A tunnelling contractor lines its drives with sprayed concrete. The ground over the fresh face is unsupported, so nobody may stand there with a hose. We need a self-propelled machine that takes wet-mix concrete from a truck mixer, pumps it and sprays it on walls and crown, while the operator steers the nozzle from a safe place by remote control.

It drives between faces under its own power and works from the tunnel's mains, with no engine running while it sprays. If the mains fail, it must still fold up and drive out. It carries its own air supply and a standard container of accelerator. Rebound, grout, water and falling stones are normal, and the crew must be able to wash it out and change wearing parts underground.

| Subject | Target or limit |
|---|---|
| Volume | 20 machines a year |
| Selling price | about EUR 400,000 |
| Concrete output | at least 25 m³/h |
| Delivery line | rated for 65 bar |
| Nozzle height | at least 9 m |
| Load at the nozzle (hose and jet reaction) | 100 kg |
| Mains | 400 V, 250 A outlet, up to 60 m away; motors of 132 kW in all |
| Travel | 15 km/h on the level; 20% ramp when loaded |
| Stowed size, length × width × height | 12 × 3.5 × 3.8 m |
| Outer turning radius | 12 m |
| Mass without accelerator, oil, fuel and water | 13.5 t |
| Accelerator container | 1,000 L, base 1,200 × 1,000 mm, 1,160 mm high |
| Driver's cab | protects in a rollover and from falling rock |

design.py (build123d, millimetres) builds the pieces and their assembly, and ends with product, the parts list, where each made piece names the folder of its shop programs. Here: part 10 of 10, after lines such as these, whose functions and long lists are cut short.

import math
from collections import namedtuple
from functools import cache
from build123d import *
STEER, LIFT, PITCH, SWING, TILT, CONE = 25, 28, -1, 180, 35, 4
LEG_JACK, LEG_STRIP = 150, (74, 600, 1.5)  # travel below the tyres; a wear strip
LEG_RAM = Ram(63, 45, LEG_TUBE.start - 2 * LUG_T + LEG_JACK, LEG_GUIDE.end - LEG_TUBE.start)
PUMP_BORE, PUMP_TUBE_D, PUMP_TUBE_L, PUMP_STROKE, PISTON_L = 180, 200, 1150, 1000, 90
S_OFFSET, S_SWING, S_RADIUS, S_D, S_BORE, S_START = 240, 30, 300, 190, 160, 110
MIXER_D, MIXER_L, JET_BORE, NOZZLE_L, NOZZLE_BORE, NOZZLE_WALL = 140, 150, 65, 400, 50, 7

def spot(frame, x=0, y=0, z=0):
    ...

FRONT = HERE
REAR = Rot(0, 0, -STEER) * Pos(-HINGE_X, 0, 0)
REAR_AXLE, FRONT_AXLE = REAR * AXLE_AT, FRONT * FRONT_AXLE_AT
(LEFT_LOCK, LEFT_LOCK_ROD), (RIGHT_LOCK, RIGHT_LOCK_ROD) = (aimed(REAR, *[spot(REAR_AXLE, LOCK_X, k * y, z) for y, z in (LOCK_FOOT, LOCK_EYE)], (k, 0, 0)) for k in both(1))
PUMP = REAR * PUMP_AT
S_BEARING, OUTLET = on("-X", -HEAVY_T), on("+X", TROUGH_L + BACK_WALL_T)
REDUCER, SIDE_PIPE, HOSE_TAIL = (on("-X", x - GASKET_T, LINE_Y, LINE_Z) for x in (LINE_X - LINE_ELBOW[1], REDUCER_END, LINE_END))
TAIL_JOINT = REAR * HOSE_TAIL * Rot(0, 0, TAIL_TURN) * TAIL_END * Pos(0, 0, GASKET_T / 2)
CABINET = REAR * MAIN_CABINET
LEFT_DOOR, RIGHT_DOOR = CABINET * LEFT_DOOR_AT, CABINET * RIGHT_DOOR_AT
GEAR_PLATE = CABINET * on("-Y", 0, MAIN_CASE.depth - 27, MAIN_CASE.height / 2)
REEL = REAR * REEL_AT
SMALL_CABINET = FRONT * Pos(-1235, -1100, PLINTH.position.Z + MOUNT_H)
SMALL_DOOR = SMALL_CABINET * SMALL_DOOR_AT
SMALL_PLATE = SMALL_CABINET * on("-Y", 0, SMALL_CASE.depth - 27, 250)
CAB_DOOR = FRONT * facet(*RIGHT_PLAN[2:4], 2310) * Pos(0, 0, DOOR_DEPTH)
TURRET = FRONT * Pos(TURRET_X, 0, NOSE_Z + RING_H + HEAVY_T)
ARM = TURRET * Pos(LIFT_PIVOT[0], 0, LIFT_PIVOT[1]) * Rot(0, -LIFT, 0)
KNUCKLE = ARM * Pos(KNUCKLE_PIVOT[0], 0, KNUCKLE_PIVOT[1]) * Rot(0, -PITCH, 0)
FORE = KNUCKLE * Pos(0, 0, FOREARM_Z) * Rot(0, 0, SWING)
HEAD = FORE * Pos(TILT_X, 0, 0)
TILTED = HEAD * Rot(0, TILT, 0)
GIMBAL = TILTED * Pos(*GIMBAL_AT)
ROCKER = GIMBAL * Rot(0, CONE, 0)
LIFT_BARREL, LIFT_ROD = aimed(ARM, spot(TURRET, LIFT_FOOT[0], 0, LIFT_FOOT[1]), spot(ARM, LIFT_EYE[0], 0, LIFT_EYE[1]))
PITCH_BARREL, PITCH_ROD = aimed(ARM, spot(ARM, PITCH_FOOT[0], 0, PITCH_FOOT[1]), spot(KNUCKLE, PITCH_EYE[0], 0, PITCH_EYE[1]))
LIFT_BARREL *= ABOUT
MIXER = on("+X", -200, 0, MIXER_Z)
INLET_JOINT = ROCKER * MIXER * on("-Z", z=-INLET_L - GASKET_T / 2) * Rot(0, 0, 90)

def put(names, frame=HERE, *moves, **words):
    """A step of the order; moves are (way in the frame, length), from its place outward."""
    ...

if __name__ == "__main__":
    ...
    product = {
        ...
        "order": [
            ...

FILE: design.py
            put("Nut M20-6", REAR, ("-Z", 25), ("+Y", 300), ("-Z", 1140)),
            put("Nut M20-7", REAR, ("-Z", 1180)),
            put("Nut M20-8", REAR, ("-Z", 25), ("+X", 300), ("+Z", 1070)),
            put("Pump set-1", REAR, ("+Y", 25), ("+Z", 1010)),
            put("Bolt M16x45-20", REAR, ("+Y", 940)),
            put("Bolt M16x45-21", REAR, ("+Y", 990)),
            put("Bolt M16x45-22", REAR, ("+Y", 990)),
            put("Bolt M16x45-23", REAR, ("+Y", 940)),
            put("Bolt M16x45-24", REAR, ("+Y", 880)),
            put("Bolt M16x45-25", REAR, ("+Y", 830)),
            put("Bolt M16x45-26", REAR, ("+Y", 830)),
            put("Bolt M16x45-27", REAR, ("+Y", 880)),
            put("Dosing pump-1", REAR, ("+Z", 20)),
            put("Bolt M12x35-53..56", REAR, ("+Z", 430)),
            put("Lock nut M12-50", REAR, ("-Z", 100), ("-Y", 680)),
            put("Lock nut M12-51", REAR, ("-Z", 25), ("-X", 300), ("+Z", 1070)),
            put("Lock nut M12-52..53", REAR, ("-Z", 25), ("-Y", 100), ("-Z", 1150)),
            put("Pump valve block-1", REAR, ("+Z", 1100)),
            put("Stop button-1", REAR, ("+Z", 240)),
            put("Thin nut M22-2", REAR, ("-Z", 790)),
            put("Bolt M12x35-57..60", REAR, ("+Z", 1130)),
            put("Lock nut M12-54", REAR, ("-Z", 1170)),
            put("Lock nut M12-55", REAR, ("-Z", 186), ("-Y", 980)),
            put("Lock nut M12-56", REAR, ("-Z", 1170)),
            put("Lock nut M12-57", REAR, ("-Z", 40), ("-X", 1630), ("-Z", 1010)),
            put("Accumulator-1", REAR, ("+Z", 220), ("+Y", 30)),
            put("Washer pump-1", REAR, ("+Z", 410)),
            put("Bolt M12x35-61..68", REAR, ("+Z", 780)),
            put("Lock nut M12-58..61", REAR, ("-Z", 1170)),
            put("Lock nut M12-62", REAR, ("-Z", 100), ("-Y", 460)),
            put("Lock nut M12-63", REAR, ("-Z", 100), ("-Y", 600)),
            put("Lock nut M12-64..65", REAR, ("-Z", 1170)),
            put("Bolt M6x12-23", REAR, ("+Z", 30)),
            put("Reel bearing-1, Reel bearing ring-1", REEL, ("+Z", 20)),
            put("Bolt M16x45-28..31", REEL, ("+Z", 630)),
            {"group": "reel", "steps": [
                put("Reel shaft-1"),
                put("Reel web-1", REEL, ("+Z", 40)),
                put("Reel drum-1", REEL, ("+Z", 190)),
                put("Reel outer disc-1", REEL, ("+Z", 20)),
                put("Reel inner disc-1", REEL, ("-Z", 470)),
                put("Reel spoke-1", REEL, ("+X", 20)),
                put("Reel spoke-2..3", REEL, ("+Y", 80)),
                put("Reel spoke-4", REEL, ("-X", 20)),
                put("Reel spoke-5..6", REEL, ("-Y", 80)),
                put("Reel spoke-7", REEL, ("+X", 20)),
                put("Reel spoke-8..9", REEL, ("+Y", 80)),
                put("Reel spoke-10", REEL, ("-X", 20)),
                put("Reel spoke-11..12", REEL, ("-Y", 80)),
                put("Reel rim-1", REEL, ("+Z", 330)),
                put("Reel rim-2", REEL, ("+Z", 40)),
                put("Reel cover-1", REEL, ("+Z", 30)),
                put("Bolt M6x12-24..29", REEL, ("+Z", 70)),
            ]},
            put("@reel", REEL, ("+Z", 930)),
            put("Reel key-1", REEL, ("+X", 25), ("+Y", 520)),
            put("Reel drive-1, Reel drive sleeve-1", REEL, ("-Z", 1530)),
            put("Bolt M16x45-32..35", REEL, ("-Z", 1550)),
            put("Slip ring housing-1, Slip ring rotor-1", REEL, ("-Z", 80)),
            put("Trailing cable-1", in_place="wound"),
            put("Bolt M8x16-11..12", REEL, ("-Z", 190)),
            put("Container cage-1, Container bottle-1", REAR, ("+Z", 980)),
            put("Bolt M12x35-69..72", REAR, ("+Z", 1370)),
            put("Lock nut M12-66", REAR, ("-Z", 25), ("-Y", 60)),
            put("Lock nut M12-67", REAR, ("-Z", 25), ("-Y", 1110)),
            put("Lock nut M12-68", REAR, ("-Z", 25), ("+Y", 1110)),
            put("Lock nut M12-69", REAR, ("-Z", 25), ("+Y", 60)),
            put("Rubber mount-10..13", CABINET, ("+Z", 910)),
            put("Lock nut M12-70", CABINET, ("-Z", 70), ("-Y", 20)),
            put("Lock nut M12-71", CABINET, ("-Z", 70), ("-Y", 20)),
            put("Lock nut M12-72..73", CABINET, ("-Z", 1170)),
            {"group": "main cabinet", "steps": [
                put("Gear plate-1"),
                put("Clinch nut-17..28", GEAR_PLATE, ("-Z", 40)),
                put("Main cabinet shell-1", CABINET, ("+Y", 380)),
                put("Main cabinet roof-1", CABINET, ("-Z", 20)),
                put("Main cabinet roof-2", CABINET, ("+Z", 20)),
                put("Main cabinet face-1", CABINET, ("-Y", 20)),
                put("Bolt M12x20-5..8", CABINET, ("+Z", 30)),
                put("Lock nut M12-74", CABINET, ("-Z", 40), ("-Y", 100)),
                put("Lock nut M12-75", CABINET, ("-Z", 40), ("-Y", 310)),
                put("Lock nut M12-76", CABINET, ("-Z", 40), ("-Y", 100)),
                put("Lock nut M12-77", CABINET, ("-Z", 40), ("-Y", 310)),
                put("Mains handle-1", CABINET, ("-X", 140)),
                put("Thin nut M22-1", CABINET, ("+X", 165), ("-Y", 400)),
            ]},
            put("@main cabinet", CABINET, ("-Y", 970)),
            put("Bolt M12x20-9", CABINET, ("+Z", 70), ("-Y", 110)),
            put("Bolt M12x20-10", CABINET, ("+Z", 70), ("-Y", 320)),
            put("Bolt M12x20-11", CABINET, ("+Z", 70), ("-Y", 110)),
            put("Bolt M12x20-12", CABINET, ("+Z", 70), ("-Y", 320)),
            put("Entry seal-1", CABINET, ("-Y", 870)),
            put("Main breaker-1", GEAR_PLATE, ("+Z", 360)),
            put("Bolt M6x12-30..31", GEAR_PLATE, ("+Z", 370)),
            put("Soft starter-1", GEAR_PLATE, ("+Z", 360)),
            put("Soft starter-2", GEAR_PLATE, ("+Z", 360)),
            put("Bolt M6x12-32..35", GEAR_PLATE, ("+Z", 370)),
            put("Bolt M6x12-36..39", GEAR_PLATE, ("+Z", 380)),
            put("Board spacer-1..6", GEAR_PLATE, ("+Z", 370)),
            put("Driver board-1", GEAR_PLATE, ("+Z", 350)),
            put("Cap screw M3x6-1..6", GEAR_PLATE, ("+Z", 360)),
            put("DIN rail-1", GEAR_PLATE, ("+X", 25), ("+Z", 710)),
            put("Bolt M6x12-40", GEAR_PLATE, ("+Z", 40), ("+X", 40), ("+Z", 330)),
            put("Bolt M6x12-41", GEAR_PLATE, ("+Z", 370)),
            put("Power supply-1", GEAR_PLATE, ("+Z", 360)),
            put("Safety relay-1", GEAR_PLATE, ("+Z", 360)),
            put("Spray controller-1", GEAR_PLATE, ("+Z", 360)),

            {"group": "left door", "steps": [
                put("Left door-1"),
                put("Vent hood-1", LEFT_DOOR, ("+Z", 20)),
                put("Weld boss-20", LEFT_DOOR, ("-Z", 40)),
                put("Bolt M8x16-13", LEFT_DOOR, ("-Z", 40)),
                put("Left door seal-1", LEFT_DOOR, ("-Z", 50)),
                put("Lock housing-1, Lock spindle-1", LEFT_DOOR, ("+Z", 90)),
                put("Thin nut M22-3", LEFT_DOOR, ("-Z", 50)),
                put("Lock cam-1", LEFT_DOOR, ("-Z", 20)),
                put("Bolt M6x12-42", LEFT_DOOR, ("-Z", 40)),
            ]},
            put("@left door", LEFT_DOOR, ("-X", 25), ("+Z", 600)),
            put("Hinge post-1, Hinge sleeve-1", LEFT_DOOR, ("+Z", 20)),
            put("Hinge post-2, Hinge sleeve-2", LEFT_DOOR, ("+Z", 30)),
            {"group": "right door", "steps": [
                put("Right door-1"),
                put("Weld boss-21", RIGHT_DOOR, ("-Z", 40)),
                put("Bolt M8x16-14", RIGHT_DOOR, ("-Z", 40)),
                put("Right door seal-1", RIGHT_DOOR, ("-Z", 50)),
                put("Stop button-2", RIGHT_DOOR, ("+Z", 70)),
                put("Thin nut M22-4", RIGHT_DOOR, ("-Z", 70)),
                put("Lock housing-2, Lock spindle-2", RIGHT_DOOR, ("+Z", 50)),
                put("Thin nut M22-5", RIGHT_DOOR, ("-Z", 50)),
                put("Lock cam-2", RIGHT_DOOR, ("-Z", 20)),
                put("Bolt M6x12-43", RIGHT_DOOR, ("-Z", 40)),
                put("Lock housing-3, Lock spindle-3", RIGHT_DOOR, ("+Z", 50)),
                put("Thin nut M22-6", RIGHT_DOOR, ("-Z", 50)),
                put("Lock cam-3", RIGHT_DOOR, ("-Z", 20)),
                put("Bolt M6x12-44", RIGHT_DOOR, ("-Z", 40)),
            ]},
            put("@right door", RIGHT_DOOR, ("-X", 25), ("+Z", 470)),
            put("Hinge post-3, Hinge sleeve-3", RIGHT_DOOR, ("+Z", 30)),
            put("Hinge post-4, Hinge sleeve-4", RIGHT_DOOR, ("+Z", 30)),
            put("Cover gasket-1..2", FRONT, ("-Y", 20)),
            put("Tank cover-1..2", FRONT, ("-Y", 20)),
            put("Bolt M8x25-28..39", FRONT, ("-Y", 40)),
            put("Suction valve-2..5", FRONT, ("-Z", 20)),
            put("Filler cap-1..2", FRONT, ("+Z", 90)),
            put("Sight gauge-1", FRONT, ("-Y", 20)),
            put("Bolt M8x25-40", FRONT, ("+X", 25), ("+Z", 50)),
            put("Bolt M8x25-41", FRONT, ("+X", 25), ("-Y", 50)),
            put("Work lamp-1", FRONT, ("+Z", 20)),
            put("Bolt M8x25-46..47", FRONT, ("+Z", 270)),
            put("Lock nut M8-12", FRONT, ("-Z", 25), ("+X", 200), ("+Z", 60)),
            put("Lock nut M8-13", FRONT, ("-Z", 25), ("+X", 200), ("+Z", 60)),
            put("Rubber mount-14..17", SMALL_CABINET, ("+Z", 40)),
            put("Lock nut M12-78", SMALL_CABINET, ("-Z", 25), ("+X", 100), ("+Z", 60)),
            put("Lock nut M12-79", SMALL_CABINET, ("-Z", 25), ("+X", 100), ("+Z", 60)),
            put("Lock nut M12-80", SMALL_CABINET, ("-Z", 25), ("-X", 100), ("+Z", 60)),
            put("Lock nut M12-81", SMALL_CABINET, ("-Z", 25), ("-X", 100), ("+Z", 60)),
            {"group": "small cabinet", "steps": [
                put("Control plate-1"),
                put("Clinch nut-29..30", SMALL_PLATE, ("-Z", 40)),
                put("Small cabinet shell-1", SMALL_CABINET, ("+Y", 310)),
                put("Small cabinet roof-1", SMALL_CABINET, ("-Z", 20)),
                put("Small cabinet roof-2", SMALL_CABINET, ("+Z", 20)),
                put("Small cabinet face-1", SMALL_CABINET, ("-Y", 20)),
                put("Bolt M12x20-13..16", SMALL_CABINET, ("+Z", 30)),
                put("Lock nut M12-82", SMALL_CABINET, ("-Z", 40), ("-Y", 100)),
                put("Lock nut M12-83", SMALL_CABINET, ("-Z", 40), ("-Y", 240)),
                put("Lock nut M12-84", SMALL_CABINET, ("-Z", 40), ("-Y", 100)),
                put("Lock nut M12-85", SMALL_CABINET, ("-Z", 40), ("-Y", 240)),
                put("Grommet-1..3", SMALL_CABINET, ("+Y", 30)),
            ]},
            put("@small cabinet", SMALL_CABINET, ("+Z", 470)),
            put("Bolt M12x20-17", SMALL_CABINET, ("+Z", 70), ("-Y", 110)),
            put("Bolt M12x20-18", SMALL_CABINET, ("+Z", 70), ("-Y", 250)),
            put("Bolt M12x20-19", SMALL_CABINET, ("+Z", 70), ("-Y", 110)),
            put("Bolt M12x20-20", SMALL_CABINET, ("+Z", 70), ("-Y", 250)),
            put("Vehicle controller-1", SMALL_PLATE, ("+Z", 290)),
            put("Bolt M6x12-45..46", SMALL_PLATE, ("+Z", 300)),
            {"group": "small door", "steps": [
                put("Small door-1"),
                put("Small door seal-1", SMALL_DOOR, ("-Z", 40)),
                put("Lock housing-4, Lock spindle-4", SMALL_DOOR, ("+Z", 50)),
                put("Thin nut M22-7", SMALL_DOOR, ("-Z", 50)),
                put("Lock cam-4", SMALL_DOOR, ("-Z", 20)),
                put("Bolt M6x12-47", SMALL_DOOR, ("-Z", 40)),
            ]},
            put("@small door", SMALL_DOOR, ("-X", 25), ("+Z", 640)),
            put("Hinge post-5, Hinge sleeve-5", SMALL_DOOR, ("+Z", 20)),
            put("Hinge post-6, Hinge sleeve-6", SMALL_DOOR, ("+Z", 20)),
            {"group": "cab", "steps": [
                put("Cab floor-1"),
                put("Post foot-1..4", FRONT, ("+Z", 20)),
                put("Cab post-1..4", FRONT, ("+Z", 20)),
                put("Cab bow-1..2", FRONT, ("+Z", 20)),
                put("Cab left wall-1", FRONT, ("-Y", 330)),
                put("Cab right wall-1", FRONT, ("+Y", 330)),
                put("Cab end wall-1..2", FRONT, ("+Z", 1660)),
                put("Cab roof-1", FRONT, ("+Z", 20)),
                put("Plate grommet-2", FRONT, ("-Z", 30)),
                put("Beacon-1", FRONT, ("+Z", 40)),
                put("Lock nut M12-86", FRONT, ("-Z", 100), ("+X", 120)),
                put("Engine hatch-1", FRONT, ("+Z", 300), ("+X", 130), ("+Y", 1100)),
                put("Steering column-1", FRONT, ("+Z", 120), ("+X", 300), ("+Y", 860)),
                put("Bolt M12x35-73", FRONT, ("+Z", 165), ("+X", 365), ("+Y", 810)),
                put("Bolt M12x35-74", FRONT, ("+Z", 165), ("+X", 365), ("+Y", 550)),
                put("Bolt M12x35-75", FRONT, ("+Z", 1172), ("+X", 1340)),
                put("Bolt M12x35-76", FRONT, ("+Z", 1172), ("+X", 1340)),
                put("Lock nut M12-87..90", FRONT, ("-Z", 30)),
                put("Seat-1", FRONT, ("+Z", 100), ("-X", 345), ("+Y", 910)),
                put("Bolt M12x35-77", FRONT, ("+Z", 150), ("+Y", 810)),
                put("Bolt M12x35-78", FRONT, ("+Z", 150), ("+Y", 550)),
                put("Bolt M12x35-79", FRONT, ("+Z", 160), ("-X", 285), ("+Y", 810)),
                put("Bolt M12x35-80", FRONT, ("+Z", 160), ("-X", 100), ("+Y", 550)),
                put("Lock nut M12-91..94", FRONT, ("-Z", 30)),
            ]},
            put("Cab mount-1..4", FRONT, ("+Z", 1030)),
            put("@cab", FRONT, ("+Z", 1040)),
            put("Bolt M20x160-1", FRONT, ("+Z", 310), ("+Y", 1710)),
            put("Bolt M20x160-2", FRONT, ("+Z", 220), ("+Y", 670)),
            put("Bolt M20x160-3", FRONT, ("+Z", 220), ("-X", 300), ("+Y", 1690)),
            put("Bolt M20x160-4", FRONT, ("+Z", 220), ("+Y", 590)),
            put("Cab mount-5", FRONT, ("-Z", 1080)),
            put("Cab mount-6", FRONT, ("-Z", 250), ("+Y", 820)),
            put("Cab mount-7", FRONT, ("-Z", 1080)),
            put("Cab mount-8", FRONT, ("-Z", 250), ("+Y", 670)),
            put("Nut M20-9", FRONT, ("-Z", 1040)),
            put("Nut M20-10", FRONT, ("-Z", 40), ("+Y", 750)),
            put("Nut M20-11", FRONT, ("-Z", 1050)),
            put("Nut M20-12", FRONT, ("-Z", 40), ("+Y", 620)),
            put("Bolt M8x16-15", FRONT, ("+Z", 166), ("+Y", 1570)),
            put("Bolt M8x16-16", FRONT, ("+Z", 166), ("+Y", 780)),
            put("Bolt M8x16-17", FRONT, ("+Z", 166), ("+Y", 1530)),
            put("Bolt M8x16-18", FRONT, ("+Z", 166), ("+Y", 750)),
            {"group": "cab door", "steps": [
                put("Cab door-1"),
                put("Cab door seal-1", CAB_DOOR, ("-Z", 40)),
                put("Lock housing-5, Cab handle-1", CAB_DOOR, ("+Z", 50)),
                put("Thin nut M22-8", CAB_DOOR, ("-Z", 50)),
                put("Cab latch-1", CAB_DOOR, ("-Z", 20)),
                put("Bolt M6x12-48", CAB_DOOR, ("-Z", 40)),
            ]},
            put("@cab door", CAB_DOOR, ("-X", 25), ("+Z", 550)),
            put("Hinge post-7, Hinge sleeve-7", CAB_DOOR, ("+Z", 20)),
            put("Hinge post-8, Hinge sleeve-8", CAB_DOOR, ("+Z", 20)),
            put("End seal-1", CAB_DOOR, ("+Z", 20)),
            put("End glass-1", CAB_DOOR, ("+Z", 20)),
            put("Side seal-1", FRONT, ("-X", 1070)),
            put("Side glass-1", FRONT, ("-Y", 20)),
            put("Quarter seal-1", FRONT, ((0.4856, -0.8742, 0.0), 20)),
            put("Quarter seal-2", FRONT, ((0.4856, 0.8742, 0.0), 20)),
            put("Quarter glass-1", FRONT, ((0.4856, -0.8742, 0.0), 20)),
            put("Quarter glass-2", FRONT, ((0.4856, 0.8742, 0.0), 20)),
            put("Corner seal-1", FRONT, ((-0.6039, -0.7971, 0.0), 20)),
            put("Corner seal-2", FRONT, ((-0.6039, 0.7971, 0.0), 20)),
            put("Corner glass-1", FRONT, ((-0.6039, -0.7971, 0.0), 20)),
            put("Corner glass-2", FRONT, ((-0.6039, 0.7971, 0.0), 20)),
            put("End seal-2", FRONT, ("-Y", 20)),
            put("End seal-3", FRONT, ("-X", 20)),
            put("End glass-2", FRONT, ("-Y", 20)),
            put("End glass-3", FRONT, ("-X", 20)),
            put("Work lamp-2", FRONT, ("-Y", 20)),
            put("Bolt M8x25-48", FRONT, ("-Z", 25), ("-Y", 170)),
            put("Bolt M8x25-49", FRONT, ("-Z", 25), ("-Y", 120)),
            put("Lock nut M8-14..15", FRONT, ("+Z", 30)),
            put("Slew gearmotor-1, Slew shaft-1", FRONT, ("-Z", 510)),
            put("Encoder-1", FRONT, ("-Z", 30)),
            put("Bolt M6x12-83", FRONT, ("-Z", 60)),
            put("Bolt M6x12-84", FRONT, ("-Z", 70)),
            put("Bolt M16x45-36..39", FRONT, ("-Z", 500)),
            put("Slewing ring inner-1, Slewing ring outer-1", FRONT, ("-X", 870)),
            put("Bolt M16x90-1..12", FRONT, ("+Z", 120)),
            put("Slew pinion-1", FRONT, ("+Z", 1010)),
            put("Shaft nut-4", FRONT, ("+Z", 920)),
            put("Pinion guard-1", FRONT, ("+Z", 1030)),
            put("Bolt M8x16-19..20", FRONT, ("+Z", 1000)),
            {"group": "turret weldment", "steps": [
                put("Turret base-1"),
                put("Turret web-2..3", TURRET, ("+Z", 20)),
                put("Lift foot lug-1..2", TURRET, ("+Z", 100)),
                put("Turret cheek-1..2", TURRET, ("+Z", 20)),
                put("Turret web-1", TURRET, ("-X", 180)),
            ]},
            put("@turret weldment", TURRET, ("-X", 790)),
            put("Bolt M16x45-40..59", TURRET, ("+Z", 60)),
            put("Lift barrel-1, Lift rod-1", LIFT_BARREL, ("+X", 320)),
            put("Lift pin-1", TURRET, ("-Y", 330), ("+Z", 20)),
            put("Bolt M8x25-50", TURRET, ("-Y", 25), ("+Z", 80)),
            put("Bolt M8x25-51", TURRET, ("-Y", 420)),
            put("Grease nipple-13", TURRET, ("-Y", 1010)),
            {"group": "main arm", "steps": [
                put("Arm outer section-1"),
                put("Arm tail plate-1", ARM, ("-X", 20)),
                put("Arm collar-1", ARM, ("+X", 40)),
                put("Trunnion doubler-1", ARM, ("-Y", 20)),
                put("Trunnion doubler-2", ARM, ("+Y", 20)),
                put("Trunnion boss-1", ARM, ("-Y", 20)),
                put("Trunnion boss-2", ARM, ("+Y", 20)),
                put("Lift doubler-1", ARM, ("-Z", 20)),
                put("Lift lug-1..2", ARM, ("-Z", 20)),
                put("Hose ring-1", ARM, ("+Y", 60)),
                put("Trunnion bush-1", ARM, ("-Y", 70)),
                put("Trunnion bush-2", ARM, ("+Y", 70)),
                {"group": "arm stages", "steps": [
                    put("Arm middle section-1"),
                    put("Arm cylinder plate-1", ARM, ("-X", 20)),
                    put("Arm outer pad-1", ARM, ("+Z", 20)),
                    put("Arm outer pad-2", ARM, ("-Y", 20)),
                    put("Arm outer pad-3", ARM, ("-Z", 20)),
                    put("Arm outer pad-4", ARM, ("+Y", 20)),
                    put("Bolt M6x12-49..52", ARM, ("+Z", 40)),
                    put("Bolt M6x12-53..56", ARM, ("-Y", 40)),
                    put("Bolt M6x12-57..60", ARM, ("-Z", 40)),
                    put("Bolt M6x12-61..64", ARM, ("+Y", 40)),
                    put("Arm first barrel-1, Arm first rod-1", ARM, ("+X", 1760)),
                    put("Arm second barrel-1, Arm second rod-1", ARM, ("+X", 1700)),
                    put("Bolt M10x35-49..52", ARM, ("-X", 100)),
                    put("Bolt M10x35-53..56", ARM, ("-X", 80)),
                ]},
                put("@arm stages", ARM, ("+X", 1700)),
                put("Bolt M20x50-51", ARM, ("-X", 70)),
                put("Pad shim-1", ARM, ("+X", 240)),
                put("Pad shim-2", ARM, ("+X", 240)),
                put("Pad shim-3", ARM, ("+X", 350)),
                put("Pad shim-4", ARM, ("+X", 240)),
                put("Grease nipple-14", ARM, ("+Z", 20)),
                put("Arm outer pad-5..8", ARM, ("+X", 440)),
                put("Bolt M12x20-21..22", ARM, ("+Z", 40)),
                put("Bolt M12x20-23..24", ARM, ("-Y", 50)),
                put("Bolt M12x20-25..26", ARM, ("-Z", 200)),
                put("Bolt M12x20-27..28", ARM, ("+Y", 50)),
                put("Arm outer scraper-1", ARM, ("-Y", 160)),
                put("Arm outer scraper-2", ARM, ("+Y", 160)),
                {"group": "arm head", "steps": [
                    put("Arm inner section-1"),
                    put("Arm end plate-1", ARM, ("+X", 20)),
                    put("Arm head cheek-1", ARM, ("-Y", 20)),
                    put("Arm head cheek-2", ARM, ("+Y", 20)),
                    put("Knuckle boss-1", ARM, ("+X", 160)),
                    put("Drum yoke-1", ARM, ("-X", 20)),
                    put("Drum-1", ARM, ("-X", 20)),
                    put("Drum ring-1", ARM, ("-X", 40)),
                    put("Knuckle bush-1", ARM, ("-Y", 80)),
                    put("Knuckle bush-2", ARM, ("+Y", 80)),
                    put("Arm inner pad-1", ARM, ("+Z", 80)),
                    put("Arm inner pad-2", ARM, ("-Y", 20)),
                    put("Arm inner pad-3", ARM, ("-Z", 20)),
                    put("Arm inner pad-4", ARM, ("+Y", 20)),
                    put("Bolt M6x12-65..68", ARM, ("+Z", 70)),
                    put("Bolt M6x12-69..72", ARM, ("-Y", 40)),
                    put("Bolt M6x12-73..76", ARM, ("-Z", 40)),
                    put("Bolt M6x12-77..80", ARM, ("+Y", 40)),
                ]},
                put("@arm head", ARM, ("+X", 1900)),
                put("Bolt M20x50-52", ARM, ("+X", 280)),
                put("Pad shim-5", ARM, ("+X", 630)),
                put("Pad shim-6", ARM, ("+X", 147), ("-Y", 200)),
                put("Pad shim-7", ARM, ("+X", 460)),
                put("Pad shim-8", ARM, ("+X", 147), ("+Y", 200)),
                put("Arm inner pad-5", ARM, ("+X", 640)),
                put("Arm inner pad-6", ARM, ("+X", 147), ("-Y", 80)),
                put("Arm inner pad-7", ARM, ("+X", 490)),
                put("Arm inner pad-8", ARM, ("+X", 147), ("+Y", 200)),
                put("Bolt M12x20-29..30", ARM, ("+Z", 310)),
                put("Bolt M12x20-31..32", ARM, ("-Y", 80)),
                put("Bolt M12x20-33..34", ARM, ("-Z", 190)),
                put("Bolt M12x20-35..36", ARM, ("+Y", 140)),
                put("Arm inner scraper-1", ARM, ("-Y", 160)),
                put("Arm inner scraper-2", ARM, ("+Y", 160)),
                put("Inclinometer-1", ARM, ("+Y", 20)),
                put("Bolt M6x12-81..82", ARM, ("+Y", 60)),
            ]},
            put("@main arm", ARM, ("+Z", 600)),
            put("Trunnion pin-1", TURRET, ("-Y", 120)),
            put("Trunnion pin-2", TURRET, ("+Y", 120)),
            put("Bolt M8x25-52..53", TURRET, ("-Y", 40)),
            put("Bolt M8x25-54..55", TURRET, ("+Y", 40)),
            put("Grease nipple-15", TURRET, ("-Y", 650)),
            put("Grease nipple-16", TURRET, ("+Y", 650)),
            put("Lift pin-2", ARM, ("-Y", 210)),
            put("Bolt M8x25-56..57", ARM, ("-Y", 100)),
            put("Grease nipple-17", ARM, ("-Y", 1180)),
            {"group": "pitch cylinder", "steps": [
                put("Drum cover-1"),
                put("Pitch foot lug-1..2", ARM, ("+X", 20)),
                put("Hose conduit-1", ARM, ("-X", 20)),
                put("Pitch barrel-1, Pitch rod-1", PITCH_BARREL, ("+Z", 120)),
                put("Pitch pin-1", ARM, ("+Y", 220)),
                put("Bolt M8x25-58..59", ARM, ("+Y", 130)),
                put("Grease nipple-18", ARM, ("+Y", 120)),
            ]},
            put("@pitch cylinder", ARM, ("-X", 1720)),
            put("Bolt M12x45-21..28", ARM, ("-X", 480)),
            {"group": "knuckle", "steps": [
                put("Swing table-1"),
                put("Pitch lug-1..2", KNUCKLE, ("-Z", 20)),
                put("Knuckle left cheek-1", KNUCKLE, ("-Z", 20)),
                put("Knuckle right cheek-1", KNUCKLE, ("-Z", 20)),
                put("Knuckle web-1", KNUCKLE, ("-Z", 500)),
                put("Union plate-1", KNUCKLE, ("-Y", 80)),
                put("Swing drive-1, Swing ring-1", KNUCKLE, ("+Z", 20)),
                put("Encoder-2", KNUCKLE, ("-Y", 40)),
                put("Bolt M6x12-85", KNUCKLE, ("-Y", 80)),
                put("Bolt M6x12-86", KNUCKLE, ("-Y", 50)),
                put("Bolt M16x90-13..20", KNUCKLE, ("+Z", 130)),
                put("Inclinometer-2", KNUCKLE, ("+Y", 100)),
                put("Bolt M6x12-87..88", KNUCKLE, ("+Y", 60)),
            ]},
            put("@knuckle", KNUCKLE, ("+Z", 520)),
            put("Knuckle pin-1", KNUCKLE, ("-Y", 260)),
            put("Bolt M8x25-60..61", KNUCKLE, ("-Y", 40)),
            put("Grease nipple-19", KNUCKLE, ("-Y", 820)),
            put("Pitch pin-2", KNUCKLE, ("+Y", 190)),
            put("Bolt M8x25-62..63", KNUCKLE, ("+Y", 100)),
            put("Grease nipple-20", KNUCKLE, ("+Y", 570)),
            put("Hose union-1", KNUCKLE, ("+X", 120), ("+Z", 190)),
            put("Hose union-2", KNUCKLE, ("+X", 120), ("+Z", 230)),
            put("Hose union-3", KNUCKLE, ("+X", 120), ("+Z", 280)),
            put("Hose union-4", KNUCKLE, ("+X", 120), ("+Z", 210)),
            put("Hose union-5", KNUCKLE, ("+X", 120), ("+Z", 260)),
            put("Hose union-6", KNUCKLE, ("+X", 120), ("+Z", 300)),
            put("Hose union-7", KNUCKLE, ("+X", 120), ("-Y", 420)),
            put("Hose union-8", KNUCKLE, ("+X", 120), ("-Y", 500)),
            put("Hose union-9", KNUCKLE, ("+X", 120), ("-Y", 570)),
            put("Thin nut M22-9..17", KNUCKLE, ("-X", 1700)),
            {"group": "forearm", "steps": [
                put("Forearm outer section-1"),
                put("Forearm tail plate-1", FORE, ("-X", 20)),
                put("Forearm collar-1", FORE, ("+X", 40)),
                put("Forearm saddle-1", FORE, ("-Z", 20)),
                put("Lamp stalk-1", FORE, ("+Z", 20)),
                put("Hose ring-2", FORE, ("-Y", 40)),
                {"group": "forearm stages", "steps": [
                    put("Forearm middle section-1"),
                    put("Forearm cylinder plate-1", FORE, ("-X", 20)),
                    put("Forearm outer pad-1", FORE, ("+Z", 20)),
                    put("Forearm outer pad-2", FORE, ("-Y", 20)),
                    put("Forearm outer pad-3", FORE, ("-Z", 20)),
                    put("Forearm outer pad-4", FORE, ("+Y", 20)),
                    put("Bolt M6x12-89..92", FORE, ("+Z", 40)),
                    put("Bolt M6x12-93..96", FORE, ("-Y", 40)),
                    put("Bolt M6x12-97..100", FORE, ("-Z", 40)),
                    put("Bolt M6x12-101..104", FORE, ("+Y", 40)),
                    put("Forearm first barrel-1, Forearm first rod-1", FORE, ("+X", 1900)),
                    put("Forearm second barrel-1, Forearm second rod-1", FORE, ("+X", 1840)),
                    put("Bolt M10x35-57..60", FORE, ("-X", 100)),
                    put("Bolt M10x35-61..64", FORE, ("-X", 60)),
                ]},
                put("@forearm stages", FORE, ("+X", 1840)),
                put("Bolt M16x45-60", FORE, ("-X", 70)),
                put("Pad shim-9", FORE, ("+X", 270)),
                put("Pad shim-10", FORE, ("+X", 400)),
                put("Pad shim-11", FORE, ("+X", 360)),
                put("Pad shim-12", FORE, ("+X", 270)),
                put("Grease nipple-21", FORE, ("+Z", 90)),
                put("Forearm outer pad-5..8", FORE, ("+X", 540)),
                put("Bolt M8x16-21..22", FORE, ("+Z", 40)),
                put("Bolt M8x16-23..24", FORE, ("-Y", 50)),
                put("Bolt M8x16-25..26", FORE, ("-Z", 40)),
                put("Bolt M8x16-27..28", FORE, ("+Y", 50)),
                put("Forearm outer scraper-1", FORE, ("-Y", 120)),
                put("Forearm outer scraper-2", FORE, ("+Y", 120)),
                {"group": "forearm tip", "steps": [
                    put("Forearm inner section-1"),
                    put("Forearm flange-1", FORE, ("+X", 20)),
                    put("Forearm inner pad-1", FORE, ("+Z", 20)),
                    put("Forearm inner pad-2", FORE, ("-Y", 20)),
                    put("Forearm inner pad-3", FORE, ("-Z", 20)),
                    put("Forearm inner pad-4", FORE, ("+Y", 20)),
                    put("Bolt M6x12-105..108", FORE, ("+Z", 40)),
                    put("Bolt M6x12-109..112", FORE, ("-Y", 40)),
                    put("Bolt M6x12-113..116", FORE, ("-Z", 40)),
                    put("Bolt M6x12-117..120", FORE, ("+Y", 40)),
                ]},
                put("@forearm tip", FORE, ("+X", 2140)),
                put("Bolt M16x45-61", FORE, ("+X", 70)),
                put("Pad shim-13", FORE, ("+X", 250), ("+Z", 50)),
                put("Pad shim-14", FORE, ("+X", 250), ("-Y", 130)),
                put("Pad shim-15", FORE, ("+X", 250), ("-Z", 80)),
                put("Pad shim-16", FORE, ("+X", 250), ("+Y", 70)),
                put("Forearm inner pad-5", FORE, ("+X", 250), ("+Z", 60)),
                put("Forearm inner pad-6", FORE, ("+X", 250), ("-Y", 150)),
                put("Forearm inner pad-7", FORE, ("+X", 250), ("-Z", 90)),
                put("Forearm inner pad-8", FORE, ("+X", 250), ("+Y", 90)),
                put("Bolt M8x16-29..30", FORE, ("+Z", 40)),
                put("Bolt M8x16-31..32", FORE, ("-Y", 70)),
                put("Bolt M8x16-33..34", FORE, ("-Z", 40)),
                put("Bolt M8x16-35..36", FORE, ("+Y", 70)),
                put("Forearm inner scraper-1", FORE, ("-Y", 120)),
                put("Forearm inner scraper-2", FORE, ("+Y", 120)),
            ]},
            put("@forearm", FORE, ("+Z", 40)),
            put("Bolt M16x45-62..67", FORE, ("+Z", 440)),
            put("Forearm guard-1", FORE, ("+Z", 100)),
            put("Bolt M6x12-121..122", FORE, ("-Y", 40)),
            put("Bolt M6x12-123..124", FORE, ("+Y", 40)),
            {"group": "oil pipes", "steps": [
                put("Pipe comb-1"),
                put("Oil pipe-1", FORE, ("+X", 100)),
                put("Oil pipe-2", FORE, ("+X", 100)),
                put("Oil pipe-3", FORE, ("+X", 100)),
                put("Oil pipe-4", FORE, ("+X", 100)),
                put("Oil pipe-5", FORE, ("+X", 100)),
                put("Pipe comb-2", FORE, ("+X", 170)),
            ]},
            put("@oil pipes", FORE, ("+Y", 410)),
            put("Bolt M10x35-65..68", FORE, ("+Y", 380)),
            put("Work lamp-3", FORE, ("+Z", 20)),
            put("Bolt M8x25-64..65", FORE, ("+Z", 270)),
            put("Lock nut M8-16", FORE, ("-Z", 25), ("-Y", 120)),
            put("Lock nut M8-17", FORE, ("-Z", 25), ("-Y", 170)),
            put("Rotary actuator-1, Actuator shaft-1", HEAD, ("+X", 120)),
            put("Bolt M12x35-81..86", HEAD, ("+X", 280)),
            put("Roll bracket-1", HEAD, ("+X", 20)),
            put("Bolt M12x35-87..92", HEAD, ("+X", 600)),
            put("Rotary actuator-2, Actuator shaft-2", HEAD, ("-Y", 240)),
            put("Bolt M12x35-93..98", HEAD, ("-Y", 280)),
            {"group": "tilt arm", "steps": [
                put("Tilt arm-1"),
                put("Gimbal bracket-1", GIMBAL, ("-Y", 20)),
                put("Orbit bracket-1", GIMBAL, ("-Y", 20)),
            ]},
            put("@tilt arm", GIMBAL, ("-Y", 20)),
            put("Bolt M12x35-99..104", TILTED, ("-Y", 400)),
            {"group": "mixer", "steps": [
                put("Rocker-1"),
                put("Mixer hanger-1", ROCKER, ("+Z", 60)),
                put("Mixer hanger-2", ROCKER, ("+Z", 60)),
                put("Mixer body-1", ROCKER, ("+Z", 30)),
                put("Air stub-1", ROCKER, ("+Z", 20)),
                put("Air stub-2", ROCKER, ("-Y", 30)),
                put("Ball ring outer-1, Ball ring inner-1", ROCKER, ("-X", 30)),
                put("Joint yoke-1..2, Joint cross-1", ROCKER, ("+X", 20)),
                put("Bolt M8x25-66..67", ROCKER, ("-X", 170)),
                put("Bolt M8x25-68", ROCKER, ("-X", 26), ("-Y", 50)),
                put("Bolt M8x25-69", ROCKER, ("-X", 26), ("+Y", 50)),
                {"group": "injector", "steps": [
                    put("Injector-1"),
                    put("Shaft seal-3..4", ROCKER, ("+X", 140)),
                ]},
                put("@injector", ROCKER, ("-X", 170)),
                put("Mixer inlet-1", ROCKER, ("-X", 20)),
                put("Nozzle-1", ROCKER, ("+X", 20)),
                put("Nozzle ring-1", ROCKER, ("+X", 420)),
                put("Bolt M8x25-70..73", ROCKER, ("-X", 170)),
                put("Bolt M8x25-74..77", ROCKER, ("+X", 430)),
                put("Hose end-1", INLET_JOINT, ("+Z", 20)),
                put("Hose coupling-1", INLET_JOINT, ("+Y", 100)),
                put("Hose coupling-2", INLET_JOINT, ("-Y", 180)),
                put("Bolt M12x45-29", INLET_JOINT, ("+Y", 80)),
                put("Bolt M12x45-30", INLET_JOINT, ("-Y", 100)),
                put("Check valve-1", ROCKER, ("+Z", 30)),
                put("Check valve-2", ROCKER, ((0.0, -0.7071, 0.7071), 60)),
                put("Hose guard-1", ROCKER, ("-X", 130)),
            ]},
            put("@mixer", ROCKER, ("-Y", 200)),
            put("Bolt M8x25-78..81", GIMBAL, ("+X", 360)),
            {"group": "orbit drive", "steps": [
                put("Orbit motor-1, Orbit shaft-1"),
                put("Orbit crank-1", GIMBAL, ("+X", 40)),
                put("Crank dowel-1", GIMBAL, ("+X", 40)),
            ]},
            put("@orbit drive", GIMBAL, ("-X", 120), ("-Y", 270)),
            put("Bolt M12x35-105", GIMBAL, ("-X", 45), ("-Y", 270)),
            put("Bolt M12x35-106", GIMBAL, ("-X", 45), ("-Y", 220)),
            put("Bolt M8x25-82", GIMBAL, ("-Z", 300)),
            put("Swing barrel-2, Swing rod-2", LEFT_LOCK, ("+X", 110), ("-Y", 250), ("+X", 650)),
            put("Swing barrel-3, Swing rod-3", RIGHT_LOCK, ("+X", 110), ("+Y", 250), ("+X", 650)),
            put("Swing pin-3", REAR_AXLE, ("+X", 100), ("-Y", 680)),
            put("Swing pin-4", REAR_AXLE, ("+X", 100), ("+Y", 680)),
            put("Bolt M8x25-83", REAR_AXLE, ("+X", 25), ("-Y", 640)),
            put("Bolt M8x25-84", REAR_AXLE, ("+X", 25), ("-Y", 640)),
            put("Bolt M8x25-85", REAR_AXLE, ("+X", 25), ("+Y", 640)),
            put("Bolt M8x25-86", REAR_AXLE, ("+X", 25), ("+Y", 640)),
            put("Grease nipple-22", REAR_AXLE, ("+X", 25), ("-Z", 860)),
            put("Grease nipple-23", REAR_AXLE, ("+X", 12), ("+Y", 640)),
            put("Swing pin-5..6", REAR_AXLE, ("+X", 250)),
            put("Bolt M8x25-87..90", REAR_AXLE, ("+X", 180)),
            put("Grease nipple-24..25", REAR_AXLE, ("+X", 1570)),
            put("Rim-1, Tyre-1", REAR_AXLE, ("-Y", 430)),
            put("Bolt M20x50-53..60", REAR_AXLE, ("-Y", 450)),
            put("Rim-2, Tyre-2", REAR_AXLE, ("+Y", 430)),
            put("Bolt M20x50-61..68", REAR_AXLE, ("+Y", 190)),
            put("Rim-3, Tyre-3", FRONT_AXLE, ("-Y", 630)),
            put("Bolt M20x50-69..76", FRONT_AXLE, ("-Y", 300)),
            put("Rim-4, Tyre-4", FRONT_AXLE, ("+Y", 630)),
            put("Bolt M20x50-77..84", FRONT_AXLE, ("+Y", 500)),
            put("Hose ring-3", FRONT, ("-Y", 440)),
            put("Bolt M10x35-69", FRONT, ("+Y", 45), ("-Z", 1080)),
            put("Bolt M10x35-70", FRONT, ("+Y", 45), ("-Z", 1110)),
            put("Large gasket-2", REAR, ("+X", 40)),
            put("Outlet elbow-1", REAR, ((0.9945, 0.0, -0.1045), 20)),
            put("Large coupling-1", REAR, ((-0.1045, 0.0, -0.9945), 160)),
            put("Large coupling-2", REAR, ((0.1045, 0.0, 0.9945), 70), ("+X", 450)),
            put("Bolt M12x45-31", REAR, ((-0.1045, 0.0, -0.9945), 190)),
            put("Bolt M12x45-32", REAR, ((0.1045, 0.0, 0.9945), 45), ("+Y", 50)),
            {"group": "side pipe", "steps": [
                put("Side pipe-1"),
                put("Small collar-1", REAR, ("+X", 20)),
                put("Small collar-2", REAR, ("-X", 20)),
            ]},
            put("@side pipe", REAR, ("+Z", 120), ("-Y", 790)),
            put("Small gasket-1..2", REAR, ("-Y", 790)),
            put("Taper pipe-1", REAR, ("+Z", 1630)),
            put("Pipe strap-1", REAR, ("+Z", 1540)),
            put("Pipe strap-2", REAR, ("-X", 330), ("+Z", 1470)),
            put("Pipe strap-3", REAR, ("+X", 500), ("+Z", 1320)),
            put("Bolt M10x35-71..73", REAR, ("+Z", 1560)),
            put("Bolt M10x35-74", REAR, ("+Z", 70), ("+X", 2860)),
            put("Bolt M10x35-75", REAR, ("+Z", 1330)),
            put("Bolt M10x35-76", REAR, ("+Z", 70), ("+X", 3900)),
            put("Hose tail-1", REAR, ("-Y", 900)),
            put("Small coupling-1", REAR, ("+Y", 500), ("-Z", 870)),
            put("Small coupling-2", REAR, ("-Y", 110)),
            put("Small coupling-3", REAR, ("+Y", 120), ("-Z", 1230)),
            put("Small coupling-4", REAR, ("-Y", 830)),
            put("Bolt M12x45-35", REAR, ("+Y", 2440)),
            put("Bolt M12x45-36", REAR, ("-Y", 130)),
            put("Bolt M12x45-37", REAR, ("+Y", 195), ("-Z", 1220)),
            put("Bolt M12x45-38", REAR, ("-Y", 850)),
            put("Hose end-2", TAIL_JOINT, ("+Z", 660)),
            put("Hose coupling-3", TAIL_JOINT, ("+Y", 1710)),
            put("Hose coupling-4", TAIL_JOINT, ("-Y", 750)),
            put("Bolt M12x45-33", TAIL_JOINT, ("+Y", 1670)),
            put("Bolt M12x45-34", TAIL_JOINT, ("-Y", 740)),
            put("Large gasket-3", REAR, ("-Y", 20)),
            {"group": "cross pipe", "steps": [
                put("Cross pipe-1"),
                put("Large collar-2", REAR, ("+Y", 20)),
                put("Large collar-3", REAR, ("-Y", 20)),
            ]},
            put("@cross pipe", REAR, ("-Y", 20)),
            put("Large gasket-4..5", REAR, ("+Z", 190)),
            put("Line elbow-1", REAR, ("-Z", 190)),
            put("Large coupling-3", REAR, ((-0.866, 0.0, 0.5), 70), ("+Z", 1040)),
            put("Large coupling-4..5", REAR, ((0.866, 0.0, -0.5), 110)),
            put("Large coupling-6", REAR, ((-0.866, 0.0, 0.5), 70), ("+Z", 230)),
            put("Large coupling-7", REAR, ("+Y", 100), ("+Z", 250)),
            put("Large coupling-8", REAR, ("-Y", 110)),
            put("Bolt M12x45-39", REAR, ((-0.866, 0.0, 0.5), 45), ("+Z", 850)),
            put("Bolt M12x45-40..41", REAR, ((0.866, 0.0, -0.5), 140)),
            put("Bolt M12x45-42", REAR, ((-0.866, 0.0, 0.5), 45), ("+Z", 40)),
            put("Bolt M12x45-43", REAR, ("+Y", 45), ("+Z", 50)),
            put("Bolt M12x45-44", REAR, ("-Y", 140)),
        ],
        "tools": [{"on": "Nozzle-1", "at": spot(ROCKER * MIXER, z=MIXER_L + NOZZLE_L), "payload_kg": 100}],
        "show": [
            {"move": {"steer": -STEER, "left leg": LEG_RAM.stroke - LEG_JACK, "right leg": LEG_RAM.stroke - LEG_JACK, "lift": 12, "pitch": -39, "reel": 90}, "seconds": 1.5},
            {"move": {"slew": 180}, "seconds": 2},
            {"move": {"swing": SWING, "arm stage 1": 700, "arm stage 2": 700, "head tilt": 115, "agitator": 120}, "seconds": 2},
            {"move": {"forearm stage 1": 900, "forearm stage 2": 900, "head roll": 60, "orbit": 720, "left piston": PUMP_STROKE, "right piston": -PUMP_STROKE, "agitator": 360}, "seconds": 2.5},
            {"move": {"S-tube": 2 * S_SWING, "orbit": 810}, "seconds": 0.3},
            {"move": {"forearm stage 1": 200, "forearm stage 2": 200, "head roll": -60, "slew": 200, "orbit": 1530, "left piston": 0, "right piston": 0, "agitator": 600}, "seconds": 2.5},
        ],
        "spec": {"grams": 12000000, "volts": 400, "watts": 132000,
                 "flows": [{"of": "concrete", "bar": 65, "in": spot(PUMP * OUTLET, z=20), "out": spot(REAR * HOSE_TAIL, z=20), "bore": 100}]},
    }
